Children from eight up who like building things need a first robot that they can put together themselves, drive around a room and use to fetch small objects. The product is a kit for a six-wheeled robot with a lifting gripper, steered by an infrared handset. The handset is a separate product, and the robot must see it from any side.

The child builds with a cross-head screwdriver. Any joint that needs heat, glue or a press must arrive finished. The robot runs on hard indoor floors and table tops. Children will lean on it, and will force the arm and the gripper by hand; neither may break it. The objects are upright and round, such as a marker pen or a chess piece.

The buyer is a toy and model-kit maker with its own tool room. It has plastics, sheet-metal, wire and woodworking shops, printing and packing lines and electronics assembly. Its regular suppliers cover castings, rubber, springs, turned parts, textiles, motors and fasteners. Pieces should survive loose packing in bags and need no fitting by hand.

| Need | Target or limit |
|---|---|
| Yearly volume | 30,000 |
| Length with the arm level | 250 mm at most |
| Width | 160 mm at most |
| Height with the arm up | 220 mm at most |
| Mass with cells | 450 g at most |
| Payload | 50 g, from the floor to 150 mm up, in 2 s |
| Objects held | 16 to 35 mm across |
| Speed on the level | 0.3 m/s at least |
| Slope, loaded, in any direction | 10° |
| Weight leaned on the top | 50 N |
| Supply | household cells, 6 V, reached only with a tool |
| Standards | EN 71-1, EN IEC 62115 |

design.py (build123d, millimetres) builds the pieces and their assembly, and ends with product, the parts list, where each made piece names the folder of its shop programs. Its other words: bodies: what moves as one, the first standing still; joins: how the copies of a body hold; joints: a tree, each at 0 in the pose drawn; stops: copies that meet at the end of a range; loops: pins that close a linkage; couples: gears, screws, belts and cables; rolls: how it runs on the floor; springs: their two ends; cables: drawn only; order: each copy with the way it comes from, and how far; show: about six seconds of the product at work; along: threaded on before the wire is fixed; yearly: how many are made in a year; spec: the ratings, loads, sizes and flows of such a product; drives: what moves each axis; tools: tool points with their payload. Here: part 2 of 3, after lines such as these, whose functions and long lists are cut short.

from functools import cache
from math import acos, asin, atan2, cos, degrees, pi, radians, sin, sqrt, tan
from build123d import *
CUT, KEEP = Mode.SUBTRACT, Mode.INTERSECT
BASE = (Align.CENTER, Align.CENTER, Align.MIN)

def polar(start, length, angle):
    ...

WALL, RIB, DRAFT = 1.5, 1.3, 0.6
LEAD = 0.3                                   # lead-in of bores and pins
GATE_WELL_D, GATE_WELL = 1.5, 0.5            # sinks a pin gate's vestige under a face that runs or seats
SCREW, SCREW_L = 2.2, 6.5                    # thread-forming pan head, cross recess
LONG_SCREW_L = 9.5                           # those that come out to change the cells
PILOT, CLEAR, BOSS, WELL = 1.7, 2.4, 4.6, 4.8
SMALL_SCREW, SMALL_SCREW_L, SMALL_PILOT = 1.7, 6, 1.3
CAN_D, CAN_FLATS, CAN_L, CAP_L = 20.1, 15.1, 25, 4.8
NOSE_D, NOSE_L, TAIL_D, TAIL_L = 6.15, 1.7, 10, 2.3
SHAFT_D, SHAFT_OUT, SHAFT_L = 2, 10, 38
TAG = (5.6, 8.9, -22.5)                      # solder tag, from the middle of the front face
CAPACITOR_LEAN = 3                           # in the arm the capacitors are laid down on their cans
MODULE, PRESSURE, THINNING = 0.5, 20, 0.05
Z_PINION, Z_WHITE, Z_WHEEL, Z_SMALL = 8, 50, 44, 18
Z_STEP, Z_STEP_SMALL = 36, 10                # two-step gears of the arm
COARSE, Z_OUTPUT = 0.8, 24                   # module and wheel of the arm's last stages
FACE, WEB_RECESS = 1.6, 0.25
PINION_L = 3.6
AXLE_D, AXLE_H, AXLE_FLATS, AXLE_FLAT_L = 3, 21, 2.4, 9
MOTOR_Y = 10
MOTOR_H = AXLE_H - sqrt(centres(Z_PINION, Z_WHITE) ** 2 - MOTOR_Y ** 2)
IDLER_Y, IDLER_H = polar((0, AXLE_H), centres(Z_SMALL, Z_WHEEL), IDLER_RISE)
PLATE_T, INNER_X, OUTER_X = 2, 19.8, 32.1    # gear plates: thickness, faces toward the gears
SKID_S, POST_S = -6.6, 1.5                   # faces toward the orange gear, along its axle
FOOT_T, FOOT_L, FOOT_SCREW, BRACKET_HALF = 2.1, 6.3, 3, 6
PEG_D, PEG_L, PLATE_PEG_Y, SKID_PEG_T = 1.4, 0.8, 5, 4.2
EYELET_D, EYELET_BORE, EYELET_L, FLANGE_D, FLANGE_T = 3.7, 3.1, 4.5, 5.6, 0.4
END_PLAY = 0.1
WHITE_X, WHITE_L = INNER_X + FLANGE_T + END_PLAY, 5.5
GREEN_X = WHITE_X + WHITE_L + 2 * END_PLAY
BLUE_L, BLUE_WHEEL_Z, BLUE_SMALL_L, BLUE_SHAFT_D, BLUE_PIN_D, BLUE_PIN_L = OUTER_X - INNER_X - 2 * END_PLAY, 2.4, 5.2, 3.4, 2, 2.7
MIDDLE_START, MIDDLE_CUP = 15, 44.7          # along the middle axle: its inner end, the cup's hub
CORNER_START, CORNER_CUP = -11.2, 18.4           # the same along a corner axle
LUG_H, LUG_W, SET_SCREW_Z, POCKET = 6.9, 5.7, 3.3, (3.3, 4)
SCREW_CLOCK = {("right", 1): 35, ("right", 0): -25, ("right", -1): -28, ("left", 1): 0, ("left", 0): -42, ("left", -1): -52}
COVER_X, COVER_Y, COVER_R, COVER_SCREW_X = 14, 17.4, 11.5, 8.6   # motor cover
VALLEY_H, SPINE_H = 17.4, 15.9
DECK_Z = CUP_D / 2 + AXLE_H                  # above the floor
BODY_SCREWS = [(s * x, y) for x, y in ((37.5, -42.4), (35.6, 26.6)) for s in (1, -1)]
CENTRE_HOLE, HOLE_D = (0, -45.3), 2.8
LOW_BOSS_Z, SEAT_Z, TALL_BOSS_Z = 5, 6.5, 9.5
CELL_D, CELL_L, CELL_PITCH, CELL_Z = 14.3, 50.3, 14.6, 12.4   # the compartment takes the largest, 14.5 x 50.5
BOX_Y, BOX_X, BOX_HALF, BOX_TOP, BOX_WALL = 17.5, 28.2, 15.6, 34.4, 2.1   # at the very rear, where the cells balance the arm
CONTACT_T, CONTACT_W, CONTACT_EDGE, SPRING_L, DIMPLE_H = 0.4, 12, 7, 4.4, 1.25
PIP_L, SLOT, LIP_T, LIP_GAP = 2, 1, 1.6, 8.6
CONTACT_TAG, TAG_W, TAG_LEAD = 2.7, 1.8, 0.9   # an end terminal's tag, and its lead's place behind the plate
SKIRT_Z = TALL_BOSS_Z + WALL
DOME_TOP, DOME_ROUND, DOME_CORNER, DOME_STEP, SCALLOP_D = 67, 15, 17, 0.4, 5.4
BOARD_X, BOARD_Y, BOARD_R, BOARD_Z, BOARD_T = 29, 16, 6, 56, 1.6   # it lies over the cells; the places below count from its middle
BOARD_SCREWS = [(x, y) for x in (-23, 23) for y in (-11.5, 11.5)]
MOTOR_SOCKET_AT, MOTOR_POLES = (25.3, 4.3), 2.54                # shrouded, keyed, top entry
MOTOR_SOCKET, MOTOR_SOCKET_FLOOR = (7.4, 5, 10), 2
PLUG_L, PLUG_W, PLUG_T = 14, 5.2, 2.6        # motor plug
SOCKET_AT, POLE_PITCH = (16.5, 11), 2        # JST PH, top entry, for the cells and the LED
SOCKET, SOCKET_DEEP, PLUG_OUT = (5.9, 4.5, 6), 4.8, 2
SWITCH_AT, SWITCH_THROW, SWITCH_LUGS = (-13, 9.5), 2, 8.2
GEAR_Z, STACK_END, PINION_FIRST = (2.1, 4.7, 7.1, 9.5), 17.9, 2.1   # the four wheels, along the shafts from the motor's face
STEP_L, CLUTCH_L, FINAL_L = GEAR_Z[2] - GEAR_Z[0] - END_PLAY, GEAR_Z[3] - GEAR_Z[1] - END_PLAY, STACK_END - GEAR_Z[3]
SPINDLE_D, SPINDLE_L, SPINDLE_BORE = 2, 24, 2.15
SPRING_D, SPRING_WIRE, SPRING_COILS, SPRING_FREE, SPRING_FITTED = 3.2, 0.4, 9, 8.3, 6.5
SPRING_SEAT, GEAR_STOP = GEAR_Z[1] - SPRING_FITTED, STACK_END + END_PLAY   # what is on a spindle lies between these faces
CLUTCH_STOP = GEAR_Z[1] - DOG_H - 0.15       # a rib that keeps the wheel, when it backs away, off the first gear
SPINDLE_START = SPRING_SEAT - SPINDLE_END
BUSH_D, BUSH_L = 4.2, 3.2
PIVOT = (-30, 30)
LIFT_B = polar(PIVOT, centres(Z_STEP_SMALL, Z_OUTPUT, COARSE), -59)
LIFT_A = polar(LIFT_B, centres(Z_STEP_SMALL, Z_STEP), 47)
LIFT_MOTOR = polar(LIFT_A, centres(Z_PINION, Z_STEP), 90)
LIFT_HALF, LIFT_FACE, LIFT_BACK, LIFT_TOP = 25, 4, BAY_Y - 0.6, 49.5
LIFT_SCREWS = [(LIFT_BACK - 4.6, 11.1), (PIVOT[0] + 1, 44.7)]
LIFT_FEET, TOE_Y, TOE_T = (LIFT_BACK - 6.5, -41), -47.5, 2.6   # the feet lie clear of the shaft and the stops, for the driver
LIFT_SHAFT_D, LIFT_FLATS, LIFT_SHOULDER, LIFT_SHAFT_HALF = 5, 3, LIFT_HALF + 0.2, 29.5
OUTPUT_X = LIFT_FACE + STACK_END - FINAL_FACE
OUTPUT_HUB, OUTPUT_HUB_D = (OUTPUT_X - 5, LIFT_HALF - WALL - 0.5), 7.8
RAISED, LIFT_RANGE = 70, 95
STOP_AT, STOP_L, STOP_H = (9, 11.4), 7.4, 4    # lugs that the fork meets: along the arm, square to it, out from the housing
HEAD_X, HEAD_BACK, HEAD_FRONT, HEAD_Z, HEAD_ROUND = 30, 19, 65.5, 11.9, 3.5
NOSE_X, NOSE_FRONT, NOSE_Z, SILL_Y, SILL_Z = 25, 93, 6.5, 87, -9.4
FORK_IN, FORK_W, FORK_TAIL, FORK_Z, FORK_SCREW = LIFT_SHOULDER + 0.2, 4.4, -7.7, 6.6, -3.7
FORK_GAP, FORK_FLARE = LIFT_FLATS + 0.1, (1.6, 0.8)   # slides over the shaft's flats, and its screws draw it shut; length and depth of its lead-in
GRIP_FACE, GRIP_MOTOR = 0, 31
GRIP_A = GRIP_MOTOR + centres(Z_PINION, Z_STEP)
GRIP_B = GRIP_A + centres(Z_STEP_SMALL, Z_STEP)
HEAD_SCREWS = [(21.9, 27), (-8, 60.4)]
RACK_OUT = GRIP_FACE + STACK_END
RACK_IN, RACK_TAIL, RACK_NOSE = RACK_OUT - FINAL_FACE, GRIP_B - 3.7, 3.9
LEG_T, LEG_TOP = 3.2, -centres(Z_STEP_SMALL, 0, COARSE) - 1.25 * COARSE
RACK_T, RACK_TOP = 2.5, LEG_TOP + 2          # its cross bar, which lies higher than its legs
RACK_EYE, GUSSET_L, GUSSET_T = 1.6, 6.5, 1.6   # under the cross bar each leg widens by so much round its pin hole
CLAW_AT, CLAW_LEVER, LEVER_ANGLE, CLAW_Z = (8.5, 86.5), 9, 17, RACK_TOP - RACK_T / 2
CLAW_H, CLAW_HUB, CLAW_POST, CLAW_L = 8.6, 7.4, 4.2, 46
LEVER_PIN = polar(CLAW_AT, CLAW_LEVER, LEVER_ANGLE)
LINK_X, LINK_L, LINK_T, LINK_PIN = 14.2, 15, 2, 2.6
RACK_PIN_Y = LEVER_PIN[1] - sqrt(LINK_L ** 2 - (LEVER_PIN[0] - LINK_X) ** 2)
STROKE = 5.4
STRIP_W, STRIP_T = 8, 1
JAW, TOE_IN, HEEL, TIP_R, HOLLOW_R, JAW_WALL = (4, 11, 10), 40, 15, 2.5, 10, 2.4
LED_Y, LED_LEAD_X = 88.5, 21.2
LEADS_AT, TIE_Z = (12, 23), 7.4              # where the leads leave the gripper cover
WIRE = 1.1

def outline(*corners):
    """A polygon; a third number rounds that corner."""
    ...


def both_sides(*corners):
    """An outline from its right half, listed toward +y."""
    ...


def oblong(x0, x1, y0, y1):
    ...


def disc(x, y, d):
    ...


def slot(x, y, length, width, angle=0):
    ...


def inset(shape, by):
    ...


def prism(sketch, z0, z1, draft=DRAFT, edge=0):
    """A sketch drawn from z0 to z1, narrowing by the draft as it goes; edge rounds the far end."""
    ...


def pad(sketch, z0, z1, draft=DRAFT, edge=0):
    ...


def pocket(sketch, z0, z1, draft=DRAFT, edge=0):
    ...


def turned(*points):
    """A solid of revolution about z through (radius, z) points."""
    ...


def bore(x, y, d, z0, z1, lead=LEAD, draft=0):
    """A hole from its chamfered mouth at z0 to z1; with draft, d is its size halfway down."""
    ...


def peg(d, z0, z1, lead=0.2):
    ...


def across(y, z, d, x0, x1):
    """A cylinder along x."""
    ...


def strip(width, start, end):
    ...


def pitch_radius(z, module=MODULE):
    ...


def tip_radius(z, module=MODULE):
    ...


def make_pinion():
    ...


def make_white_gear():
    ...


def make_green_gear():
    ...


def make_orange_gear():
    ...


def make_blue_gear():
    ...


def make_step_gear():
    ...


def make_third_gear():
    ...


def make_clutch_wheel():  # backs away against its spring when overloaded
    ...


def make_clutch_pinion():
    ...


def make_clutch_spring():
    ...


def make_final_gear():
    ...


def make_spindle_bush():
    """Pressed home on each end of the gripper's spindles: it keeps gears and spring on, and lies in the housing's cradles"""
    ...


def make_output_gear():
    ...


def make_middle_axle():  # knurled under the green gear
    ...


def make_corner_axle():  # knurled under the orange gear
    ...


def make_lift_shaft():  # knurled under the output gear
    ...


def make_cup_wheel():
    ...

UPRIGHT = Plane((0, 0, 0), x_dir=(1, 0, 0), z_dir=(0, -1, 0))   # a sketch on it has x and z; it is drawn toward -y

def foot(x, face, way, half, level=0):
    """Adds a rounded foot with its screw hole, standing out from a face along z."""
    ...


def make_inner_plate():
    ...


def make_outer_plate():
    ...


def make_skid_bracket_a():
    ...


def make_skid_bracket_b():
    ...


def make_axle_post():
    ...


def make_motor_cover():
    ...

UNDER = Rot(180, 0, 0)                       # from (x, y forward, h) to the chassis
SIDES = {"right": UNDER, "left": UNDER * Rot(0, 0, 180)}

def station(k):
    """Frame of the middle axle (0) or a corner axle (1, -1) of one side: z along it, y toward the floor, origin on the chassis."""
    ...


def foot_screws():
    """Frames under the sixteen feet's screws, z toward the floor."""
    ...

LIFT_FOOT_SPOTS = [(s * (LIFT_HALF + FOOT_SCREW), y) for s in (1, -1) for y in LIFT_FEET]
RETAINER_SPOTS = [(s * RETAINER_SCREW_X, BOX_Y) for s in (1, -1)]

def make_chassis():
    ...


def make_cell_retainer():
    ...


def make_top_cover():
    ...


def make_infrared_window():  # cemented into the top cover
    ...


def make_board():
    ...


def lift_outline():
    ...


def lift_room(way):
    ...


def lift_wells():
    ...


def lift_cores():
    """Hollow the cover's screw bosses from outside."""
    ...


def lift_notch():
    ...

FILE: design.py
def lift_shell(way):
    """Adds one half of the lift segment, with its toe, feet, stops and the bearing of the lift shaft."""
    end, floor = way * LIFT_HALF, way * (LIFT_HALF - WALL)
    pad(lift_outline(), LIFT_FACE, end, edge=2)
    toe = SEAT_Z + TOE_T
    pad(outline((TOE_Y, SEAT_Z), (PIVOT[0] + 5, SEAT_Z), (PIVOT[0] + 5, toe), (TOE_Y + 4, toe), (TOE_Y, toe - 0.9)), LIFT_FACE, end)
    add(lift_room(way), mode=CUT)
    for y in LIFT_FEET:
        foot(y, end, way, 4.6, SEAT_Z)
        pad(oblong(y - 4.6, y + 4.6, SEAT_Z, SEAT_Z + 1.6), end - way * 0.4, end - way * 2.6, 0)
    for x in (LIFT_FEET[0] - 3.8, LIFT_FEET[0] + 2.5):   # gussets
        add(Plane.YZ * prism(outline((SEAT_Z + 1.5, end - way * 0.5), (SEAT_Z + 7, end - way * 0.5), (SEAT_Z + 1.5, end + way * 4)), x, x + RIB, 0))
    for turn, side in ((180 - RAISED, -1), (180 - RAISED + LIFT_RANGE, 1)):   # stops of the fork
        add(Pos(*PIVOT) * Rot(0, 0, turn) * prism(oblong(*STOP_AT, side * FORK_Z, side * (FORK_Z + STOP_L)), end - way * 0.5, end + way * STOP_H))
    top = OUTPUT_HUB[1] + END_PLAY if way > 0 else floor + 3
    pad(disc(*PIVOT, LIFT_SHAFT_D + 3.2), floor, top)
    bore(*PIVOT, LIFT_SHAFT_D + 0.2, top, end)


LIFT_SPINDLE_X, GRIP_SPINDLE_X = LIFT_FACE + SPINDLE_START, GRIP_FACE + SPINDLE_START


@cache
def make_lift_housing():
    floor, tail = -LIFT_HALF + WALL, LIFT_FACE - CAN_L
    with BuildPart() as part:
        lift_shell(-1)
        for spot in LIFT_SCREWS:
            add(prism(disc(*spot, WELL + 3.4), floor, LIFT_FACE) & prism(inset(lift_outline(), WALL / 2), LIFT_FACE, floor))
            pocket(disc(*spot, CLEAR), LIFT_FACE, LIFT_FACE - 2, 0)
        add([*lift_wells(), lift_notch()], mode=CUT)
        for start, end in ((LIFT_A, (LIFT_BACK - 1, LIFT_A[1])), (LIFT_B, (LIFT_B[0], SEAT_Z + 1)), (LIFT_A, LIFT_B)):
            pad(strip(1.6, start, end), floor, LIFT_SPINDLE_X)
        pad(strip(2, polar(LIFT_B, 2, -90), polar(LIFT_B, 5, -90)), floor, LIFT_FACE + CLUTCH_STOP)
        pad(strip(1.6, LIFT_A, (LIFT_A[0], LIFT_MOTOR[1] - CAN_FLATS / 2 - 0.03)), floor, tail + 8)   # keeps the motor from turning
        for spot in (LIFT_A, LIFT_B):
            pad(disc(*spot, 4.55), floor, LIFT_FACE + SPRING_SEAT)
            bore(*spot, SPINDLE_D + 0.05, LIFT_FACE + SPRING_SEAT, LIFT_SPINDLE_X, 0.1)
        pad(disc(*LIFT_MOTOR, TAIL_D + 2.8), floor, tail)
        bore(*LIFT_MOTOR, TAIL_D + 0.1, tail, floor)
        pocket(disc(*LIFT_MOTOR, SHAFT_D + 1), floor, -LIFT_HALF, 0)
        add(UPRIGHT * peg(HOLE_D - 0.1, -SEAT_Z - 1.2, -SEAT_Z + 2, LEAD).moved(Pos(CENTRE_HOLE[1], CENTRE_HOLE[0])))
    return part.part


@cache
def make_lift_cover():
    floor = LIFT_HALF - WALL
    with BuildPart() as part:
        lift_shell(1)
        for spot in LIFT_SCREWS:
            boss = prism(disc(*spot, BOSS + 2.6), floor, LIFT_FACE) & prism(inset(lift_outline(), WALL / 2), LIFT_FACE, floor)
            add(boss - prism(disc(*PIVOT, 2 * tip_radius(Z_OUTPUT, COARSE) + 2), LIFT_FACE, floor))
            bore(*spot, PILOT, LIFT_FACE, LIFT_FACE + SCREW_L - 1, draft=DRAFT)
        add(lift_cores(), mode=CUT)
        for spot in (LIFT_A, LIFT_B):
            pad(disc(*spot, 4.1), floor, LIFT_FACE + GEAR_STOP)
            bore(*spot, SPINDLE_D + 0.05, LIFT_FACE + GEAR_STOP, LIFT_SPINDLE_X + SPINDLE_L + 0.2)
        # collar round the motor's front boss, open toward the gears
        collar = prism(disc(*LIFT_MOTOR, NOSE_D + 3.2), floor, LIFT_FACE + 0.05) - prism(disc(*LIFT_MOTOR, NOSE_D + 0.1), LIFT_FACE, floor)
        add(collar - prism(disc(*LIFT_A, 2 * tip_radius(Z_STEP) + 1.2), LIFT_FACE, floor))
    return part.part


# ================================================================ gripper segment: origin on the lift axis
def head_outline(front):
    nose = [(NOSE_X, HEAD_FRONT + 3, 60), (NOSE_X - 0.6, NOSE_FRONT, 7)] if front > HEAD_FRONT else [(NOSE_X + 0.63, HEAD_FRONT, 4)]
    return both_sides((HEAD_X, HEAD_BACK, 4), (HEAD_X, 42, 40), *nose)


def nose_outline():
    return both_sides((NOSE_X + 0.1, HEAD_FRONT + 0.1, 4), (NOSE_X - 0.6, NOSE_FRONT, 7))


def head_rooms(way):
    """What is hollow in the housing (way -1) or its cover (1), as seen from the seam."""
    floor = way * (HEAD_Z - WALL)
    rooms = [prism(inset(head_outline(HEAD_FRONT), WALL), 0, floor, edge=HEAD_ROUND - WALL)]
    jaw, (run, flare) = way * FORK_GAP / 2, FORK_FLARE
    gap = outline((FORK_TAIL - run, 0), (LIFT_SHAFT_D / 2, 0), (LIFT_SHAFT_D / 2, jaw), (FORK_TAIL + run, jaw), (FORK_TAIL - run, jaw + way * 2 * flare))
    rooms += [Plane.YZ * prism(gap, s * (FORK_IN - 1), s * (HEAD_X + 1), 0) for s in (1, -1)]
    if way > 0:
        rooms.append(prism(oblong(LED_LEAD_X - 1.5, LED_LEAD_X + 1.5, HEAD_FRONT - 3, HEAD_FRONT + 1), 0, 2.9, 0))   # leads of the LED
        rooms.append(prism(oblong(LEADS_AT[0] - 2.8, LEADS_AT[0] + 2.8, HEAD_BACK - 1, LEADS_AT[1] + 1), 0, HEAD_Z + 0.5))   # leads to the body
    else:
        rooms.append(prism(inset(both_sides((NOSE_X, HEAD_FRONT - WALL, 4), (NOSE_X - 0.6, NOSE_FRONT, 7)), WALL), 0, floor, edge=HEAD_ROUND - WALL))
        rooms.append(prism(oblong(-HEAD_X, HEAD_X, SILL_Y, NOSE_FRONT + 2), 0, SILL_Z))
        rooms += [prism(oblong(s * (RACK_IN - 0.4), s * (RACK_OUT + 0.4), HEAD_FRONT - 3, HEAD_FRONT + 1), 0, LEG_TOP - LEG_T - 0.05) for s in (1, -1)]
    return rooms


def head_wells():
    return [prism(disc(*spot, WELL + 0.2), -HEAD_Z, -WALL) for spot in HEAD_SCREWS]


def head_half(way):
    """Adds what the gripper housing and its cover have alike: shell, half a fork, cradles of motor and spindles."""
    floor = way * (HEAD_Z - WALL)
    pad(head_outline(NOSE_FRONT if way < 0 else HEAD_FRONT), 0, way * HEAD_Z, edge=HEAD_ROUND)
    for s in (1, -1):
        pad(outline((s * FORK_IN, FORK_TAIL, 2), (s * (FORK_IN + FORK_W), FORK_TAIL, 2), (s * (FORK_IN + FORK_W), HEAD_BACK + 4), (s * FORK_IN, HEAD_BACK + 4)), 0, way * FORK_Z)
    add(head_rooms(way), mode=CUT)
    tail = GRIP_FACE - CAN_L
    pad(oblong(tail - 1.5, tail - 0.05, GRIP_MOTOR - 6.8, GRIP_MOTOR + 6.8), floor, 0)
    pad(oblong(GRIP_FACE + 0.05, GRIP_FACE + 1.6, GRIP_MOTOR - 5.5, GRIP_MOTOR + 5.5), floor, 0)
    pad(oblong(GRIP_FACE + SPRING_SEAT - 0.9, GRIP_FACE + CLUTCH_STOP, GRIP_B - RIB / 2, GRIP_B + RIB / 2), floor, way * 2.3)
    # each bush drops into a flared seat, with 0.04 of play across and an end stop 0.1 behind it
    for face, out, front in ((GRIP_FACE + SPRING_SEAT, -1, GRIP_B + 3.6), (GRIP_FACE + GEAR_STOP, 1, HEAD_FRONT - 1)):
        stop, mouth = face + out * (BUSH_L + END_PLAY), BUSH_D / 2 + LEAD
        pad(oblong(face + out * 0.4, face + out * 1.9, GRIP_A - 3.5, front), floor, 0)
        for y in (GRIP_A, GRIP_B):
            pad(oblong(face + out, stop + out * RIB, y - 0.8, y + 0.8), floor, 0)
            pocket(oblong(face, stop + out * 2 * RIB, y - 1, y + 1), 0, way * GATE_WELL_D / 2, 0)   # room for the bush's gate
            add(across(y, 0, BUSH_D + 0.04, face, stop), mode=CUT)
            add(Plane.YZ * prism(outline((y - mouth, 0), (y + mouth, 0), (y + mouth - 0.7, way * 1.1), (y - mouth + 0.7, way * 1.1)), face, stop, 0), mode=CUT)
    x, y = HEAD_SCREWS[1]
    pad(oblong(x - 1.6, x + 1.6, y, HEAD_FRONT - 1), floor, 0)   # ties the front screw's boss to the wall
    add([across(GRIP_MOTOR, 0, TAIL_D + 0.05, tail - 1.6, tail), across(GRIP_MOTOR, 0, NOSE_D + 0.05, GRIP_FACE, GRIP_FACE + 2)], mode=CUT)


FORK_SCREWS = [(s * (FORK_IN + FORK_W / 2), FORK_SCREW) for s in (1, -1)]
CLAW_SPOTS = [(s * CLAW_AT[0], CLAW_AT[1]) for s in (1, -1)]


def led_seat():
    return UPRIGHT * turned((0, -LED_Y + 5), (2, -LED_Y + 5), (2, -LED_Y + 0.05), (3, -LED_Y + 0.05), (3, -LED_Y - 1.05), (2.55, -LED_Y - 1.05), (2.55, -NOSE_FRONT - 1), (0, -NOSE_FRONT - 1))


def led_saddle(root):
    """Adds the two ribs between which the LED's flange lies."""
    for y in (LED_Y - 1.45, LED_Y + 1.05):
        pad(oblong(-4.3, 4.3, y, y + 1.4), root, 0)
    add(led_seat(), mode=CUT)


@cache
def make_gripper_housing():
    floor, guide = -HEAD_Z + WALL, RACK_OUT + END_PLAY
    with BuildPart() as part:
        head_half(-1)
        for s in (1, -1):                    # guides and rails of the rack
            pad(oblong(s * guide, s * (guide + 1.55), GRIP_A + 1, HEAD_FRONT - 1), floor, LEG_TOP)
            pad(oblong(s * guide, s * (guide + 1.55), HEAD_FRONT - 0.5, RACK_PIN_Y + RACK_NOSE), floor, RACK_TOP - 0.2)
            for y in (RACK_TAIL + 1, RACK_TAIL + 6):
                pad(oblong(s * (RACK_IN + 0.3), s * (guide + 0.5), y, y + RIB), floor, LEG_TOP - LEG_T - 0.05)
            pad(oblong(s * 9, s * (9 + RIB), HEAD_FRONT - 0.5, RACK_PIN_Y + 2), floor, RACK_TOP - RACK_T - 0.05)
        pad(oblong(-19, -9, GRIP_MOTOR + CAN_FLATS / 2, GRIP_MOTOR + CAN_FLATS / 2 + RIB), floor, -1)   # keeps the motor from turning
        for spot in HEAD_SCREWS:
            add(prism(disc(*spot, WELL + 3), floor, 0) & prism(inset(head_outline(HEAD_FRONT), WALL / 2), 0, floor, edge=2.5))
        add(head_wells(), mode=CUT)
        for spot in HEAD_SCREWS:
            pocket(disc(*spot, CLEAR), 0, -WALL, 0)
        for spot in FORK_SCREWS:
            bore(*spot, CLEAR, -FORK_Z, 0, 0.1, DRAFT)
        for spot in CLAW_SPOTS:
            pad(disc(*spot, CLAW_HUB - 1), floor, CLAW_Z - CLAW_H / 2 - END_PLAY)
            pad(disc(*spot, CLAW_POST + 0.1), floor, 0)
            bore(*spot, PILOT, 0, floor, 0.2, DRAFT)
        led_saddle(floor)
    return part.part


@cache
def make_gripper_cover():
    with BuildPart() as part:
        head_half(1)
        for spot in HEAD_SCREWS:
            pad(disc(*spot, BOSS), HEAD_Z - WALL + 0.2, 0)
            bore(*spot, PILOT, 0, HEAD_Z - WALL, draft=DRAFT)
        for spot in FORK_SCREWS:
            bore(*spot, PILOT, FORK_GAP / 2, FORK_Z, draft=DRAFT)
    return part.part


def nose_rooms():
    return [prism(inset(nose_outline(), WALL), 0, NOSE_Z - WALL, edge=HEAD_ROUND - WALL),
            prism(oblong(LED_LEAD_X - 2.5, LED_LEAD_X + 1.5, HEAD_FRONT - 1, HEAD_FRONT + 3.5), 0, 2.9, 0), led_seat()]


def nose_wells():
    return [prism(disc(*spot, WELL), NOSE_Z, WALL) for spot in CLAW_SPOTS]


@cache
def make_nose_cover():
    roof = NOSE_Z - WALL
    with BuildPart() as part:
        pad(nose_outline(), 0, NOSE_Z, edge=HEAD_ROUND)
        add(nose_rooms(), mode=CUT)
        for s, spot in zip((1, -1), CLAW_SPOTS):
            pad(disc(*spot, CLAW_HUB), roof, 0)
            pocket(disc(*spot, CLEAR), 0, 2, 0)
            pad(strip(RIB, (s * 14.8, HEAD_FRONT + 8.5), (s * 16.8, LEVER_PIN[1] - 1)), roof + 0.3, RACK_TOP + LINK_T + 0.35)   # keeps the link rod down
        add(nose_wells(), mode=CUT)
        led_saddle(roof)
    return part.part


@cache
def make_rack():
    """Two legs and a raised cross bar, whose back stops on the housing; its top lies at z = 0 and its pin holes at y = 0.

    Only one leg is driven, so the legs run on under the whole bar and are tied to its back by gussets."""
    tail, back, legs = RACK_TAIL - RACK_PIN_Y, HEAD_FRONT + STROKE - RACK_PIN_Y, LEG_TOP - RACK_TOP
    pitch, depth = pi * COARSE, 2.25 * COARSE
    foot_half = (pitch / 2 - 2 * THINNING) / 2 + 1.25 * COARSE * tan(radians(PRESSURE))
    tip_half = foot_half - depth * tan(radians(PRESSURE))
    with BuildPart() as part:
        pad(both_sides((RACK_OUT, back), (RACK_OUT, RACK_NOSE, 1)), 0, -RACK_T, 0)
        for s in (1, -1):
            inner, outer, eye = s * RACK_IN, s * RACK_OUT, s * (RACK_IN - RACK_EYE)
            pad(outline((inner, tail), (outer, tail), (outer, RACK_NOSE, 1), (eye, RACK_NOSE, 1), (eye, back + RACK_EYE), (inner, back)), legs, legs - LEG_T)
            for x in (RACK_IN, RACK_OUT - GUSSET_T):
                add(Plane.YZ * prism(outline((back - GUSSET_L, legs), (back, legs), (back, 0)), s * x, s * (x + GUSSET_T), 0))
            bore(s * LINK_X, 0, LINK_PIN + 0.2, 0, legs - LEG_T, 0.2)
        for k in range(-1, 4):
            y = GRIP_B - RACK_PIN_Y + (k + 0.5) * pitch
            add(Plane.YZ * prism(outline((y - foot_half, legs), (y + foot_half, legs), (y + tip_half, legs + depth), (y - tip_half, legs + depth)), RACK_IN, RACK_OUT, 0))
    return part.part


@cache
def make_link_rod():
    with BuildPart() as part:
        pad(slot(LINK_L / 2, 0, LINK_L + 4.4, 4.4), 0, LINK_T, 0, edge=0.4)
        for x in (0, LINK_L):
            add(peg(LINK_PIN, 0, -RACK_T + 0.1, LEAD).moved(Pos(x, 0)))
    return part.part


def jaw_line(depth):
    """Corners of the line that lies so far behind the rubber's face: x back from the tip, y outward."""
    def mitre(at, before, after):
        return polar(at, depth / cos(radians(after - before) / 2), 90 + (before + after) / 2)

    knee = (JAW[0], 0)
    hollow = polar(knee, JAW[1], TOE_IN)
    return [(0, depth), (*mitre(knee, 0, TOE_IN), TIP_R - depth), (*mitre(hollow, TOE_IN, -HEEL), HOLLOW_R + depth),
            mitre(polar(hollow, JAW[2], -HEEL), -HEEL, -HEEL)]


@cache
def make_claw():
    """One moulding for both hands; origin on its pivot, in its middle plane."""
    def along(depth):
        return [(y - CLAW_AT[0], CLAW_L - x, *radius) for x, y, *radius in jaw_line(depth)]

    face, core, back = (along(STRIP_T + k * JAW_WALL) for k in (0, 0.5, 1))
    finger = outline(*face, (-JAW_WALL / 2, 2), (JAW_WALL / 2, 2), *back[:1:-1], back[1][:2], (*back[0], 1.5))
    fin = outline(core[1][:2], *core[2:], (0, 2), (3.2, 1), (8.5, 31, 18), (back[0][0] - 0.8, CLAW_L - 1))
    with BuildPart() as part:
        for way in (1, -1):
            pad(finger, 0, way * CLAW_H / 2)
            pad(disc(0, 0, CLAW_HUB), 0, way * CLAW_H / 2)
        pad(fin, -RACK_T / 2 + 0.4, RACK_T / 2 - 0.4, 0)
        pad(slot(*polar((0, 0), CLAW_LEVER / 2, LEVER_ANGLE), CLAW_LEVER + 5, 5, LEVER_ANGLE), -RACK_T / 2, RACK_T / 2, 0)
        for way in (1, -1):
            bore(0, 0, CLAW_POST + 0.3, way * CLAW_H / 2, 0, 0.2, DRAFT)
            bore(*polar((0, 0), CLAW_LEVER, LEVER_ANGLE), LINK_PIN + 0.2, way * RACK_T / 2, 0, 0.2)
    return part.part


@cache
def make_grip_strip():
    """Lines the jaw; origin at its tip, in its middle plane."""
    with BuildPart() as part:
        for way in (1, -1):
            pad(outline(*jaw_line(0), *jaw_line(STRIP_T)[::-1]), 0, way * STRIP_W / 2)
    return part.part


# ================================================================ bought parts
def tapping_screw(d, length, head_d, head_h):
    with BuildPart() as part:
        add(turned((0, -length), (0.1 * d, -length), (d / 2, 0.8 * d - length), (d / 2, 0), (head_d / 2, 0), (head_d / 2, head_h, 0.42 * head_h), (0, head_h)))
        for angle in (0, 90):
            add(prism(slot(0, 0, 0.62 * head_d, 0.15 * head_d, angle), head_h, 0.35 * head_h, 8), mode=CUT)
    return part.part


def make_screw():
    return tapping_screw(SCREW, SCREW_L, 4.2, 1.8)


def make_fork_screw():
    return tapping_screw(SCREW, 13, 4.2, 1.8)


def make_long_screw():
    return tapping_screw(SCREW, LONG_SCREW_L, 4.2, 1.8)


def make_cable_tie():  # drawn tight round four leads
    with BuildPart() as part:
        pad(slot(0, 0, 7, 3.1), 0, 2.5, 0)
        pad(oblong(-2.2, 2.2, 1.2, 4.8), -0.5, 3, 0)
        pocket(slot(0, 0, 5, WIRE), 0, 2.5, 0)
    return part.part


def make_small_screw():
    return tapping_screw(SMALL_SCREW, SMALL_SCREW_L, 3.2, 1.4)


def make_eyelet():
    with BuildPart() as part:
        add(turned((EYELET_BORE / 2, -EYELET_L), (EYELET_D / 2, -EYELET_L), (EYELET_D / 2, 0), (FLANGE_D / 2, 0), (FLANGE_D / 2, FLANGE_T, 0.2), (EYELET_BORE / 2, FLANGE_T, 0.3)))
    return part.part


def make_spindle():
    with BuildPart() as part:
        Cylinder(SPINDLE_D / 2, SPINDLE_L, align=BASE)
        chamfer(part.edges().filter_by(GeomType.CIRCLE), 0.2)
    return part.part


def make_motor():
    """Front face at z = 0, tags on the +y flat."""
    with BuildPart() as part:
        with BuildSketch():
            Circle(CAN_D / 2)
            Rectangle(CAN_D + 1, CAN_FLATS, mode=KEEP)
        extrude(amount=-CAN_L)
        fillet(part.faces().sort_by(Axis.Z)[-1].edges(), 0.6)
        pad(disc(0, 0, NOSE_D), 0, NOSE_L, 0)
        add(prism(disc(0, 0, TAIL_D), -CAN_L, -CAN_L - TAIL_L, 0) & prism(oblong(-6, 6, 4 - CAN_FLATS / 2, 6), -CAN_L, -CAN_L - TAIL_L, 0))
        pad(oblong(-4.25, 4.25, 7, CAN_FLATS / 2 + 1.4), -CAN_L, CAP_L - CAN_L, 0)
        for s in (1, -1):
            pad(oblong(s * 4, s * (TAG[0] + 0.9), TAG[1] - 0.5, TAG[1] - 0.2), TAG[2] - 1, TAG[2] + 1, 0)
        pocket(disc(0, 0, SHAFT_D + 0.06), NOSE_L, -CAN_L - TAIL_L, 0)
        pocket(disc(0, 0, 13), -1.5, CAP_L - CAN_L, 0)
    return part.part


def make_rotor():
    with BuildPart() as part:
        add(peg(SHAFT_D, 0, SHAFT_OUT))
        add(peg(SHAFT_D, 0, SHAFT_OUT - SHAFT_L))
        pad(disc(0, 0, 12.4), -1.6, CAP_L - CAN_L + 0.1, 0)
    return part.part


def make_capacitor():
    """Ceramic disc with its leads bent to the motor's tags; in the motor's coordinates."""
    middle = Vector(0, TAG[1] + 0.4, -11)
    with BuildPart() as part:
        add(Plane(middle, z_dir=(0, 1, 0)) * turned((0, -1.1), (2.9, -1.1, 1), (2.9, 1.1, 1), (0, 1.1)))
        for s in (1, -1):
            start, end = middle + Vector(s * 1.2, 0, -1), Vector(s * TAG[0], TAG[1] + 0.03, TAG[2] + 1)
            knee = Vector(s * 4.6, TAG[1] + 0.8, TAG[2] + 4)
            with BuildLine(mode=Mode.PRIVATE) as lead:
                Spline(start, knee, end, tangents=[knee - start, (0, 0, -1)])
                Line(end, end - Vector(0, 0, 2))
            add(Solid.sweep(Face(Wire.make_circle(0.25, Plane(start, z_dir=knee - start))), lead.wire()))
    return part.part


def make_cell():
    r = CELL_D / 2
    with BuildPart() as part:
        add(turned((0, 0), (r - 0.4, 0), (r, 0.5), (r, CELL_L - 1.7), (r - 0.4, CELL_L - 1.2), (2.55, CELL_L - 1.2), (2.55, CELL_L), (0, CELL_L)))
    return part.part


def pip(x):
    add(turned((0, 0.1), (2.6, 0.1), (1.8, PIP_L, 0.4), (0, PIP_L)).moved(Pos(x, 0)))


def coil(x):
    """A conical spring, closed up by its cell."""
    with BuildSketch(Plane.XZ, mode=Mode.PRIVATE) as turns:
        with Locations(*[(3.7 - 0.25 * k, 0.5 + k * (SPRING_L - 0.9) / 6) for k in range(7)]):
            Circle(0.4)
    add(Solid.revolve(turns.sketch.face(), 360, Axis.Z).moved(Pos(x, 0)))


def dimples(xs, ys):
    """They spring against the lips of the slot, and keep the contact in while the cells are out."""
    add([turned((0, 0.1), (0.7, 0.1), (0.15, DIMPLE_H), (0, DIMPLE_H)).moved(Pos(x, y)) for x in xs for y in ys])


DIMPLE_ACROSS, DIMPLE_ALONG = CONTACT_W / 2 - 0.8, CONTACT_EDGE - 1.3


def make_bridge_terminal():
    half = CELL_PITCH / 2 + CONTACT_EDGE
    with BuildPart() as part:
        pad(oblong(-half, half, -CONTACT_W / 2, CONTACT_W / 2), 0, CONTACT_T, 0)
        pip(-CELL_PITCH / 2)
        coil(CELL_PITCH / 2)
        dimples([s * (CELL_PITCH / 2 + DIMPLE_ALONG) for s in (1, -1)], (-DIMPLE_ACROSS, DIMPLE_ACROSS))
    return part.part


def end_terminal(contact):
    """x runs along the wall, y up; the tag is bent back into the wall's slit."""
    top = CONTACT_W / 2
    with BuildPart() as part:
        pad(oblong(-top, top, -CONTACT_EDGE, top), 0, CONTACT_T, 0)
        pad(oblong(-TAG_W / 2, TAG_W / 2, top - CONTACT_T, top), 0, -CONTACT_TAG, 0)
        contact(0)
        dimples((-DIMPLE_ACROSS, DIMPLE_ACROSS), [-DIMPLE_ALONG])
    return part.part


def make_plus_terminal():
    return end_terminal(pip)


def make_minus_terminal():
    return end_terminal(coil)


# Sockets and plugs hang under z = 0, with their poles along x.
def centred(width, depth):
    return oblong(-width / 2, width / 2, -depth / 2, depth / 2)

def make_motor_socket():
    width, depth, height = MOTOR_SOCKET
    with BuildPart() as part:
        pad(centred(width, depth), 0, -height, 0)
        pocket(centred(PLUG_W + 0.2, PLUG_T + 0.2), -MOTOR_SOCKET_FLOOR, -height, 0)
        pocket(oblong(-0.7, 0.7, 0, depth / 2), -MOTOR_SOCKET_FLOOR, -height, 0)
        add([peg(0.8, -MOTOR_SOCKET_FLOOR, -MOTOR_SOCKET_FLOOR - 5.5).moved(Pos(s * MOTOR_POLES / 2, 0)) for s in (1, -1)])
    return part.part


def make_motor_plug():
    with BuildPart() as part:
        pad(centred(PLUG_W, PLUG_T), -MOTOR_SOCKET_FLOOR, -MOTOR_SOCKET_FLOOR - PLUG_L, 0)
        pad(oblong(-0.5, 0.5, 0, PLUG_T / 2 + 0.7), -MOTOR_SOCKET_FLOOR, -MOTOR_SOCKET_FLOOR - 6, 0)   # key
        for s in (1, -1):
            pocket(disc(s * MOTOR_POLES / 2, 0, 0.76), -MOTOR_SOCKET_FLOOR, -MOTOR_SOCKET_FLOOR - 6, 0)
    return part.part


def make_socket():
    width, depth, height = SOCKET
    with BuildPart() as part:
        pad(centred(width, depth), 0, -height, 0)
        pocket(centred(4.8, 3.4), SOCKET_DEEP - height, -height, 0)
        pocket(oblong(-0.6, 0.6, 0, depth / 2), SOCKET_DEEP - height, -height, 0)
    return part.part


def make_plug():
    width, depth, height = SOCKET
    with BuildPart() as part:
        pad(centred(4.84, 3.4), SOCKET_DEEP - height, -height, 0)
        pad(oblong(-0.5, 0.5, 0, depth / 2 - 0.1), SOCKET_DEEP - height - 0.2, -height, 0)      # key
        pad(centred(width - 0.1, depth - 0.1), -height, -height - PLUG_OUT, 0)
    return part.part


def make_switch():
    with BuildPart() as part:
        Box(4.4, 8.8, 6, align=BASE)
        pocket(oblong(-1.55, 1.55, -2 - SWITCH_THROW / 2, 2 + SWITCH_THROW / 2), 2.5, 5.4, 0)
        pocket(oblong(-1.05, 1.05, -1.1 - SWITCH_THROW / 2, 1.1 + SWITCH_THROW / 2), 5.4, 6, 0)
    return part.part


def make_switch_slider():
    with BuildPart() as part:
        pad(oblong(-1.5, 1.5, -2, 2), 2.5, 5.4, 0)
        pad(oblong(-1, 1, -1, 1), 5.4, 12, 0, edge=0.3)   # the long knob
    return part.part


def make_led():
    with BuildPart() as part:
        add(turned((0, 0), (2.9, 0), (2.9, 1), (2.5, 1), (2.5, 8.6, 2.45), (0, 8.6)))
        for x in (-1.27, 1.27):
            pad(oblong(x - 0.25, x + 0.25, -0.25, 0.25), 0, -4, 0)
    return part.part


# ================================================================ places
DECK = Pos(0, 0, DECK_Z)
LIFT = DECK * Plane.YZ.location              # x, y, z of the lift segment's pieces
ARM = DECK * Pos(0, *PIVOT) * Rot(0, 0, 180) * Rot(RAISED, 0, 0)
HEAD = ARM * Plane.YZ.location
FLIP = Rot(180, 0, 0)


def meshing(phase, z, at, other_z, other_at):
    """The angle of a tooth of the other gear, when this one has a tooth at phase."""
    line = degrees(atan2(other_at[1] - at[1], other_at[0] - at[0]))
    return line + 180 + 180 / other_z + (line - phase) * z / other_z


def spun(at, z, phase):
    return Pos(*at, z) * Rot(0, 0, phase)


MIDDLE_AT, MOTOR_AT = (0, AXLE_H), (MOTOR_Y, MOTOR_H)
IDLER_AT = {k: (k * IDLER_Y, IDLER_H) for k in (1, -1)}
BLUE_PHASE = {k: meshing(0, Z_WHEEL, MIDDLE_AT, Z_SMALL, IDLER_AT[k]) for k in (1, -1)}
ORANGE_PHASE = {k: meshing(BLUE_PHASE[k], Z_SMALL, IDLER_AT[k], Z_WHEEL, (2 * k * IDLER_Y, AXLE_H)) for k in (1, -1)}
WHITE_PHASE = meshing(BLUE_PHASE[1], Z_WHEEL, IDLER_AT[1], Z_SMALL, MIDDLE_AT)
PINION_PHASE = meshing(WHITE_PHASE, Z_WHITE, MIDDLE_AT, Z_PINION, MOTOR_AT)
WHEELS = [(side, k) for side in SIDES for k in (0, 1, -1)]


def frame(side, k=0):
    return DECK * SIDES[side] * station(k)


def on_axle(side, k, along):
    """Along an axle, x toward its wheel's set screw."""
    return frame(side, k) * spun(MIDDLE_AT, along, 90 - SCREW_CLOCK[side, k])


def cup_place(side, k):
    return on_axle(side, k, CORNER_CUP if k else MIDDLE_CUP)


def reduction(segment, face, motor, a, b, last_phase):
    """Places of the pinion and of step gear, clutch, third gear and final gear, from the phase of the last one."""
    phases = [last_phase]
    for at, before in ((b, a), (a, b), (b, a)):
        phases.insert(0, meshing(phases[0], Z_STEP, at, Z_STEP_SMALL, before))
    gears = [segment * spun((a, b)[k % 2], face + GEAR_Z[k], phase) for k, phase in enumerate(phases)]
    return segment * spun(motor, face + PINION_FIRST, meshing(phases[0], Z_STEP, a, Z_PINION, motor)), gears


LIFT_PINION, LIFT_GEARS = reduction(LIFT, LIFT_FACE, LIFT_MOTOR, LIFT_A, LIFT_B, meshing(0, Z_OUTPUT, PIVOT, Z_STEP_SMALL, LIFT_B))
GRIP_PINION, GRIP_GEARS = reduction(HEAD, GRIP_FACE, (GRIP_MOTOR, 0), (GRIP_A, 0), (GRIP_B, 0), -90)
TRAINS = (LIFT_GEARS, GRIP_GEARS)
MOTORS = [*(frame(side) * spun(MOTOR_AT, CAN_L / 2, -90) for side in SIDES), LIFT * spun(LIFT_MOTOR, LIFT_FACE, 0), HEAD * spun((GRIP_MOTOR, 0), GRIP_FACE, 90)]
LAID_DOWN = Pos(0, TAG[1], TAG[2] + 1) * Rot(CAPACITOR_LEAN, 0, 0) * Pos(0, -TAG[1], -TAG[2] - 1)
CAPACITORS = [*MOTORS[:2], *(place * LAID_DOWN for place in MOTORS[2:])]
PINIONS = [*(frame(side) * spun(MOTOR_AT, WHITE_X + END_PLAY + FACE + 0.1 - PINION_L, PINION_PHASE) for side in SIDES), LIFT_PINION, GRIP_PINION]
BLUE_GEARS = [place for side in SIDES for place in (frame(side) * spun(IDLER_AT[1], INNER_X + END_PLAY, BLUE_PHASE[1]),
                                                    frame(side) * spun(IDLER_AT[-1], OUTER_X - END_PLAY, BLUE_PHASE[-1]) * FLIP)]
EYELETS = [frame(side, k) * Pos(*MIDDLE_AT, s) * turn for side, k in WHEELS
           for s, turn in (((SKID_S if k else INNER_X), Pos()), ((POST_S if k else OUTER_X), FLIP))]
CLAWS = [ARM * turn * Pos(*CLAW_AT, 0) for turn in (Pos(0, 0, CLAW_Z), Pos(0, 0, CLAW_Z) * Rot(0, 180, 0))]
LINKS = [ARM * Pos(s * LINK_X, RACK_PIN_Y, RACK_TOP + 0.05) * Rot(0, 0, 90 - s * degrees(asin((LEVER_PIN[0] - LINK_X) / LINK_L))) for s in (1, -1)]
BUSHES = [HEAD * Pos(y, 0, GRIP_FACE + x) * turn for y in (GRIP_A, GRIP_B) for x, turn in ((SPRING_SEAT, FLIP), (GEAR_STOP, Pos()))]
BOARD = DECK * Pos(0, BOX_Y, BOARD_Z)
MOTOR_SOCKETS = [BOARD * Pos(sx * MOTOR_SOCKET_AT[0], sy * MOTOR_SOCKET_AT[1]) * Rot(0, 0, 90 * sx) for sy in (-1, 1) for sx in (1, -1)]   # as MOTORS
SOCKETS = [BOARD * Pos(s * SOCKET_AT[0], s * SOCKET_AT[1]) for s in (1, -1)]   # cells, LED
SWITCH = BOARD * Pos(*SWITCH_AT, BOARD_T) * Rot(0, 0, -90)
LED = ARM * Pos(0, LED_Y, 0) * Rot(-90, 0, 0)


def in_box(end, column, row, along, toward):
    """On an end wall of the battery compartment: z into it, x along y (along = 0) or up (along = 90)."""
    place = Plane((end * BOX_X, BOX_Y + column * CELL_PITCH / 2, CELL_Z + row * CELL_PITCH), x_dir=(0, -end, 0), z_dir=(-end, 0, 0))
    return DECK * place.location * Rot(0, 0, along) * Pos(0, 0, toward)


# in series: plus terminal, front lower cell, bridge, front upper, bridge, rear upper, bridge, rear lower, minus terminal
CELLS = [in_box(end, column, row, 0, 2 * BOX_X - PIP_L - CELL_L) for end, column, row in ((-1, -1, 0), (1, -1, 1), (-1, 1, 1), (1, 1, 0))]
BRIDGES = [in_box(-1, -1, 0.5, -90, 0), in_box(1, 0, 1, 0, 0), in_box(-1, 1, 0.5, 90, 0)]
TERMINALS = [in_box(1, -1, 0, 0, 0), in_box(1, 1, 0, 0, 0)]

SCREWS = {
    "foot": [DECK * place * Pos(0, 0, FOOT_T) for place in foot_screws()],
    "wheel": [cup_place(*wheel) * Pos(AXLE_FLATS / 2 + SCREW_L, 0, SET_SCREW_Z) * Rot(0, 90, 0) for wheel in WHEELS],
    "lift case": [LIFT * Pos(*spot, LIFT_FACE - WALL) * FLIP for spot in LIFT_SCREWS],
    "lift foot": [DECK * Pos(*spot, SEAT_Z + FOOT_T) for spot in LIFT_FOOT_SPOTS],
    "head": [ARM * Pos(*spot, -WALL) * FLIP for spot in HEAD_SCREWS],
    "nose": [ARM * Pos(*spot, WALL) for spot in CLAW_SPOTS],
    "board": [BOARD * Pos(*spot) * FLIP for spot in BOARD_SCREWS],
}
LONG_SCREWS = [*(DECK * Pos(*spot, TALL_BOSS_Z + FOOT_T) for spot in RETAINER_SPOTS), *(DECK * Pos(*spot, SKIRT_Z) for spot in BODY_SCREWS)]

if __name__ == "__main__":
    screw, fork_screw, small_screw, eyelet, spindle = make_screw(), make_fork_screw(), make_small_screw(), make_eyelet(), make_spindle()
    motor, rotor, capacitor, cell, bridge = make_motor(), make_rotor(), make_capacitor(), make_cell(), make_bridge_terminal()
    motor_socket, motor_plug, socket, plug, long_screw = make_motor_socket(), make_motor_plug(), make_socket(), make_plug(), make_long_screw()
    corners = [(side, k) for side, k in WHEELS if k]
    assembly = Compound(children=[
        DECK * make_chassis(),  # Chassis-1
        DECK * UNDER * make_motor_cover(),  # Motor cover-1
        *[place * motor for place in MOTORS],  # Motor
        *[place * rotor for place in MOTORS],  # Rotor
        *[place * capacitor for place in CAPACITORS],  # Capacitor
        *[place * make_pinion() for place in PINIONS],  # Pinion
        *[frame(side) * Pos(0, 0, INNER_X) * make_inner_plate() for side in SIDES],  # Inner plate
        *[frame(side) * Pos(0, 0, OUTER_X) * make_outer_plate() for side in SIDES],  # Outer plate
        *[frame(side, 1) * Pos(0, 0, SKID_S) * make_skid_bracket_a() for side in SIDES],  # Skid bracket A
        *[frame(side, -1) * Pos(0, 0, SKID_S) * make_skid_bracket_b() for side in SIDES],  # Skid bracket B
        *[frame(*corner) * Pos(0, 0, POST_S) * make_axle_post() for corner in corners],  # Axle post
        *[place * eyelet for place in EYELETS],  # Eyelet
        *[frame(side) * spun(MIDDLE_AT, WHITE_X, WHITE_PHASE) * make_white_gear() for side in SIDES],  # White gear
        *[frame(side) * spun(MIDDLE_AT, GREEN_X, 0) * make_green_gear() for side in SIDES],  # Green gear
        *[place * make_blue_gear() for place in BLUE_GEARS],  # Blue gear
        *[frame(side, k) * spun(MIDDLE_AT, 0, ORANGE_PHASE[k]) * make_orange_gear() for side, k in corners],  # Orange gear
        *[on_axle(side, 0, MIDDLE_START) * make_middle_axle() for side in SIDES],  # Middle axle
        *[on_axle(*corner, CORNER_START) * make_corner_axle() for corner in corners],  # Corner axle
        *[cup_place(*wheel) * make_cup_wheel() for wheel in WHEELS],  # Cup wheel
        *[place * cell for place in CELLS],  # Cell
        *[place * bridge for place in BRIDGES],  # Bridge terminal
        TERMINALS[0] * make_plus_terminal(),  # Plus terminal-1
        TERMINALS[1] * make_minus_terminal(),  # Minus terminal-1
        DECK * make_cell_retainer(),  # Cell retainer-1
        DECK * make_top_cover(),  # Top cover-1
        DECK * Pos(0, BOX_Y, DOME_TOP) * make_infrared_window(),  # Infrared window-1
        BOARD * make_board(),  # Board-1
        *[place * motor_socket for place in MOTOR_SOCKETS],  # Motor socket
        *[place * motor_plug for place in MOTOR_SOCKETS],  # Motor plug
        *[place * socket for place in SOCKETS],  # Socket
        *[place * plug for place in SOCKETS],  # Plug
        SWITCH * make_switch(),  # Switch-1
        SWITCH * Pos(0, SWITCH_THROW / 2) * make_switch_slider(),  # Switch slider-1
        LIFT * make_lift_housing(),  # Lift housing-1
        LIFT * make_lift_cover(),  # Lift cover-1
        *[gears[0] * make_step_gear() for gears in TRAINS],  # Step gear
        *[gears[2] * make_third_gear() for gears in TRAINS],  # Third gear
        *[gears[1] * make_clutch_wheel() for gears in TRAINS],  # Clutch wheel
        *[gears[1] * make_clutch_pinion() for gears in TRAINS],  # Clutch pinion
        *[gears[1] * Pos(0, 0, -SPRING_FITTED) * make_clutch_spring() for gears in TRAINS],  # Clutch spring
        *[gears[3] * make_final_gear() for gears in TRAINS],  # Final gear
        *[LIFT * Pos(*spot, LIFT_SPINDLE_X) * spindle for spot in (LIFT_A, LIFT_B)],  # Spindle
        *[HEAD * Pos(y, 0, GRIP_SPINDLE_X) * spindle for y in (GRIP_A, GRIP_B)],  # Spindle
        *[place * make_spindle_bush() for place in BUSHES],  # Spindle bush
        LIFT * Pos(*PIVOT, OUTPUT_X) * make_output_gear(),  # Output gear-1
        HEAD * spun((0, 0), -LIFT_SHAFT_HALF, 90) * make_lift_shaft(),  # Lift shaft-1
        ARM * make_gripper_housing(),  # Gripper housing-1
        ARM * make_gripper_cover(),  # Gripper cover-1
        ARM * make_nose_cover(),  # Nose cover-1
        ARM * Pos(0, RACK_PIN_Y, RACK_TOP) * make_rack(),  # Rack-1
        *[place * make_link_rod() for place in LINKS],  # Link rod
        *[place * make_claw() for place in CLAWS],  # Claw
        *[place * Pos(-CLAW_AT[0], CLAW_L) * Rot(0, 0, -90) * make_grip_strip() for place in CLAWS],  # Grip strip
        LED * make_led(),  # LED-1
        ARM * Pos(*LEADS_AT, TIE_Z) * make_cable_tie(),  # Cable tie-1
        *[place * screw for places in SCREWS.values() for place in places],  # Screw
        *[place * long_screw for place in LONG_SCREWS],  # Long screw
        *[ARM * Pos(*spot, -FORK_Z) * FLIP * fork_screw for spot in FORK_SCREWS],  # Fork screw
        *[DECK * UNDER * Pos(s * COVER_SCREW_X, 0, VALLEY_H) * small_screw for s in (1, -1)],  # Cover screw
    ])


# ================================================================ product
def copies(name, *numbers):
    return [f"{name}-{n}" for n in numbers]


def point(place, *local):
    return [round(v, 3) for v in (place * Pos(*local)).position]


def way(place, *local):
    return [round(v, 5) for v in (place * Pos(*local)).position - place.position]


def screws(kind, *which):
    """Names and places of the screws of one kind."""
    first = 1 + sum(len(SCREWS[k]) for k in list(SCREWS)[:list(SCREWS).index(kind)])
    return [(f"Screw-{first + n}", SCREWS[kind][n]) for n in which or range(len(SCREWS[kind]))]


def screw_names(kind, *which):
    return [name for name, _ in screws(kind, *which)]


def put(names, direction=None, travel=30):
    names = [names] if isinstance(names, str) else names
    return {"put": names, "from": direction, "travel": travel} if direction else {"put": names}


def drive_in(kind, *which):
    return [put(name, way(place, 0, 0, 1), 9) for name, place in screws(kind, *which)]


def under_boss(n, aside):
    return [{"put": screw_names("foot", n), "path": [[0, 0, -SCREW_L - 0.5], aside, [0, 0, -25]]}]


def group(name, *steps):
    return {"group": name, "steps": list(steps)}


def hinge(name, on, place, **more):
    axis = way(place, 0, 0, 1)
    return {"name": name, "type": "hinge", "on": on, "moves": name, "at": point(place, 0, 0, 0), "axis": [-v for v in axis] if axis[0] < -0.5 else axis, **more}


def geared(follower, its_copy, its_teeth, driver, driver_copy, driver_teeth):
    return {"follows": follower, "drive": driver, "ratio": -driver_teeth / its_teeth, "between": [its_copy, driver_copy]}


def motor_unit(n):
    steps = [put([f"Motor-{n}", f"Rotor-{n}"]), put(f"Pinion-{n}", way(MOTORS[n - 1], 0, 0, 1), 10)]
    return group(f"motor {n}", *steps, put(f"Capacitor-{n}", way(MOTORS[n - 1], 0, 1, 0), 10))


def with_eyelet(piece, n):
    return group(piece, put(piece), put(f"Eyelet-{n}", way(EYELETS[n - 1], 0, 0, 1), 8))


UP, DOWN, RIGHT, LEFT = [0, 0, 1], [0, 0, -1], [1, 0, 0], [-1, 0, 0]
ARM_UP, ARM_DOWN, ARM_OUT = way(ARM, 0, 0, 1), way(ARM, 0, 0, -1), way(ARM, 0, 1, 0)
bodies, joints, couples, joins = {"frame": []}, [], [], []
order = [put("Chassis-1"), motor_unit(1), put("@motor 1", DOWN), motor_unit(2), put("@motor 2", DOWN),
         put("Motor cover-1", DOWN), put(copies("Cover screw", 1, 2), DOWN, 12)]

# wheel drives: pinion > white > first blue > green and one orange; green > second blue > the other orange
for n, side in enumerate(SIDES):
    out = way(frame(side), 0, 0, 1)
    white, green, axle, blue = f"White gear-{n + 1}", f"Green gear-{n + 1}", f"Middle axle-{n + 1}", copies("Blue gear", 2 * n + 1, 2 * n + 2)
    inner, outer, middle = f"Inner plate-{n + 1}", f"Outer plate-{n + 1}", f"{side} wheels"
    bodies |= {middle: [axle, green, f"Cup wheel-{3 * n + 1}", *screw_names("wheel", 3 * n)], f"{side} white gear": [white], f"{side} rotor": [f"Rotor-{n + 1}", f"Pinion-{n + 1}"]}
    joints += [hinge(middle, "frame", on_axle(side, 0, GREEN_X)), hinge(f"{side} white gear", "frame", on_axle(side, 0, WHITE_X + WHITE_L / 2)), hinge(f"{side} rotor", "frame", MOTORS[n])]
    joins += [[green, axle, "press"], [f"Capacitor-{n + 1}", f"Motor-{n + 1}", "solder"]]
    order += [with_eyelet(inner, 6 * n + 1), {"put": [f"@{inner}"], "path": [[0, 0, -PEG_L - 0.05], [8 * out[0], 0, 0], [0, 0, -30]]}, *drive_in("foot", 8 * n, 8 * n + 1),
              put(white, out), put(blue[0], out), group(axle, put(axle), put(green, [-v for v in out], 20)), put(f"@{axle}", out, 40)]
    for i, k in enumerate((1, -1)):
        number, along = 2 * n + i + 1, way(frame(side, k), 0, 0, 1)
        name, idler = f"{side} {'front' if along[1] < 0 else 'rear'} wheel", f"{side} {'first' if k > 0 else 'second'} blue gear"
        orange, shaft_copy, skid, post = f"Orange gear-{number}", f"Corner axle-{number}", f"Skid bracket {'AB'[i]}-{n + 1}", f"Axle post-{number}"
        bodies |= {name: [shaft_copy, orange, f"Cup wheel-{3 * n + i + 2}", *screw_names("wheel", 3 * n + i + 1)], idler: [blue[i]]}
        joints += [hinge(name, "frame", on_axle(side, k, 0)), hinge(idler, "frame", BLUE_GEARS[2 * n + i] * Pos(0, 0, BLUE_L / 2))]
        couples += [geared(idler, blue[i], Z_SMALL, middle, green, Z_WHEEL), geared(name, orange, Z_WHEEL, idler, blue[i], Z_SMALL)]
        joins.append([orange, shaft_copy, "press"])
        order += [with_eyelet(skid, 6 * n + 2 * i + 3), put(f"@{skid}", DOWN), *under_boss(8 * n + 4 + i, [-3 * v for v in along]),
                  group(shaft_copy, put(shaft_copy), put(orange, [-v for v in along], 15)), put(f"@{shaft_copy}", along, 40),
                  with_eyelet(post, 6 * n + 2 * i + 4), put(f"@{post}", along, 32), *under_boss(8 * n + 6 + i, way(frame(side, k), 6 * k, 0, 2))]
    couples += [geared(f"{side} white gear", white, Z_SMALL, f"{side} first blue gear", blue[0], Z_WHEEL),
                geared(f"{side} rotor", f"Pinion-{n + 1}", Z_PINION, f"{side} white gear", white, Z_WHITE)]
    order += [put(blue[1], out), with_eyelet(outer, 6 * n + 2), put(f"@{outer}", out), *drive_in("foot", 8 * n + 2, 8 * n + 3)]
for n, wheel in enumerate(WHEELS):
    order += [put(f"Cup wheel-{n + 1}", way(frame(*wheel), 0, 0, 1), 15), *drive_in("wheel", n)]

# lift and gripper: pinion > step gear > clutch > third gear > final gear > output gear (504 to 1) or rack (210 to 1)
bodies |= {"arm": ["Output gear-1", "Lift shaft-1", "Gripper housing-1", "Gripper cover-1", "Nose cover-1", "Motor-4", "Capacitor-4", "LED-1", *copies("Spindle", 3, 4),
                   "Clutch spring-2", "Cable tie-1", *copies("Spindle bush", 1, 2, 3, 4), *copies("Fork screw", 1, 2), *screw_names("head"), *screw_names("nose")], "rack": ["Rack-1"], "switch": ["Switch slider-1"]}
joints += [{"name": "lift", "type": "hinge", "on": "frame", "moves": "arm", "at": point(ARM, 0, 0, 0), "axis": RIGHT, "range": [0, LIFT_RANGE]},
           {"name": "grip", "type": "slide", "on": "arm", "moves": "rack", "at": point(ARM, 0, RACK_PIN_Y, CLAW_Z), "axis": [-v for v in ARM_OUT], "range": [0, STROKE]},
           {"name": "switch", "type": "slide", "on": "frame", "moves": "switch", "at": point(SWITCH, 0, 0, 4), "axis": way(SWITCH, 0, -1, 0), "range": [0, SWITCH_THROW],
            "holds_by": ["Switch slider-1", "Switch-1"]}]
springs = []
for n, (train, on, gears) in enumerate((("lift", "frame", LIFT_GEARS), ("grip", "arm", GRIP_GEARS))):
    stages = [(f"{train} rotor", f"Rotor-{n + 3}", f"Pinion-{n + 3}"), (f"{train} gear 1", *[f"Step gear-{n + 1}"] * 2),
              (f"{train} clutch", f"Clutch wheel-{n + 1}", f"Clutch pinion-{n + 1}"), (f"{train} gear 3", *[f"Third gear-{n + 1}"] * 2),
              (f"{train} gear 4", *[f"Final gear-{n + 1}"] * 2)]
    bodies |= {name: sorted(set(parts)) for name, *parts in stages}
    joints += [hinge(stage[0], on, place) for stage, place in zip(stages, [MOTORS[n + 2], *(g * Pos(0, 0, STEP_L / 2) for g in gears)])]
    last, _, final = stages[4]
    couples.append(geared(last, final, Z_STEP_SMALL, "lift", "Output gear-1", Z_OUTPUT) if train == "lift" else
                   {"follows": last, "drive": "grip", "ratio": degrees(1 / pitch_radius(Z_STEP_SMALL, COARSE)), "between": [final, "Rack-1"]})
    couples += [geared(stages[k][0], stages[k][2], Z_STEP_SMALL if k else Z_PINION, *stages[k + 1][:2], Z_STEP) for k in (3, 2, 1, 0)]
    joins.append([f"Capacitor-{n + 3}", f"Motor-{n + 3}", "solder"])
    springs.append({"copy": f"Clutch spring-{n + 1}", "from": [on, point(gears[1], 0, 0, -SPRING_FITTED)], "to": [f"{train} clutch", point(gears[1], 0, 0, 0)]})
loops = []
for n, (hand, s) in enumerate((("left", 1), ("right", -1))):
    bodies |= {f"{hand} claw": [f"Claw-{n + 1}", f"Grip strip-{n + 1}"], f"{hand} link": [f"Link rod-{n + 1}"]}
    joints += [hinge(f"{hand} claw", "arm", ARM * Pos(*CLAW_SPOTS[n], CLAW_Z), range=[-40, 0] if s > 0 else [0, 40]),
               hinge(f"{hand} link", "rack", LINKS[n] * Pos(0, 0, -RACK_T / 2), range=[-5, 5])]
    loops.append({"between": [f"{hand} link", f"{hand} claw"], "at": point(LINKS[n], LINK_L, 0, -RACK_T / 2), "axis": ARM_UP})
    joins.append([f"Grip strip-{n + 1}", f"Claw-{n + 1}", "glue"])
joins += [*([f"Pinion-{n}", f"Rotor-{n}", "press"] for n in (1, 2, 3, 4)), ["Output gear-1", "Lift shaft-1", "press"],
          *([f"Spindle bush-{n}", f"Spindle-{(n + 5) // 2}", "press"] for n in (1, 2, 3, 4)),
          ["Infrared window-1", "Top cover-1", "glue"], ["Switch-1", "Board-1", "solder"]]
MATED = [*((f"Motor plug-{n}", f"Motor socket-{n}") for n in (1, 2, 3, 4)), *((f"Plug-{n}", f"Socket-{n}") for n in (1, 2))]
joins += [[socket_copy, "Board-1", "solder"] for _, socket_copy in MATED]
joins += [[*pair, "press"] for pair in MATED]

order += [
    put(["Plus terminal-1", "Minus terminal-1"], UP, 35), put(copies("Bridge terminal", 1, 2, 3), UP, 35),
    *(put(cell_copy, UP, 35) for cell_copy in copies("Cell", 1, 4, 2, 3)), put("Cell retainer-1", UP, 35), put(copies("Long screw", 1, 2), UP, 12),
    motor_unit(3),
    group("lift shaft", put("Lift shaft-1"), put("Output gear-1", RIGHT, 20)),
    group("lift segment", put("Lift housing-1"), put(copies("Spindle", 1, 2), RIGHT, 10), put("@motor 3", RIGHT, 35),
          *(put(name, RIGHT, 25) for name in ("Clutch spring-1", "Step gear-1", "Clutch wheel-1", "Clutch pinion-1", "Third gear-1", "Final gear-1")),
          put("@lift shaft", RIGHT, 55), put("Lift cover-1", RIGHT, 30), *drive_in("lift case")),
    put("@lift segment", UP, 45), *drive_in("lift foot"),
    motor_unit(4),
    group("first spindle", put("Spindle bush-2"), put("Spindle-3", RIGHT, 5), *(put(name, RIGHT, 25) for name in ("Third gear-2", "Step gear-2", "Spindle bush-1"))),
    group("second spindle", put("Spindle bush-4"), put("Spindle-4", RIGHT, 5),
          *(put(name, RIGHT, 25) for name in ("Final gear-2", "Clutch pinion-2", "Clutch wheel-2", "Clutch spring-2", "Spindle bush-3"))),
    *(group(f"claw {n}", put(f"Claw-{n}"), put(f"Grip strip-{n}", way(CLAWS[n - 1], -1, 0, 0), 5)) for n in (1, 2)),
    group("gripper cover", put("Gripper cover-1"), put("Cable tie-1", ARM_DOWN, 15)),
    group("gripper segment", put("Gripper housing-1"), *(put(name, ARM_UP, 25) for name in ("Rack-1", "@second spindle", "@first spindle", "@motor 4")),
          put("@gripper cover", ARM_UP, 15), *drive_in("head"),
          put("@claw 1", ARM_UP, 15), put("@claw 2", ARM_UP, 15), put(copies("Link rod", 1, 2), ARM_UP, 15), put("LED-1", ARM_UP, 10),
          put("Nose cover-1", ARM_UP, 10), *drive_in("nose")),
    put("@gripper segment", ARM_OUT, 30), put(copies("Fork screw", 1, 2), ARM_DOWN, 15),
    group("board", put("Board-1"), put([socket_copy for _, socket_copy in MATED], DOWN, 8), put(["Switch-1", "Switch slider-1"], UP, 8)),
    # the top cover is held beside the robot, and the plugs go in through its open side
    group("top", put("Top cover-1"), put("Infrared window-1", UP, 8), put("@board", DOWN, 70), *drive_in("board"), put([plug_copy for plug_copy, _ in MATED], DOWN, 60)),
    put("@top", UP, 70), put(copies("Long screw", 3, 4, 5, 6), UP, 12),
]
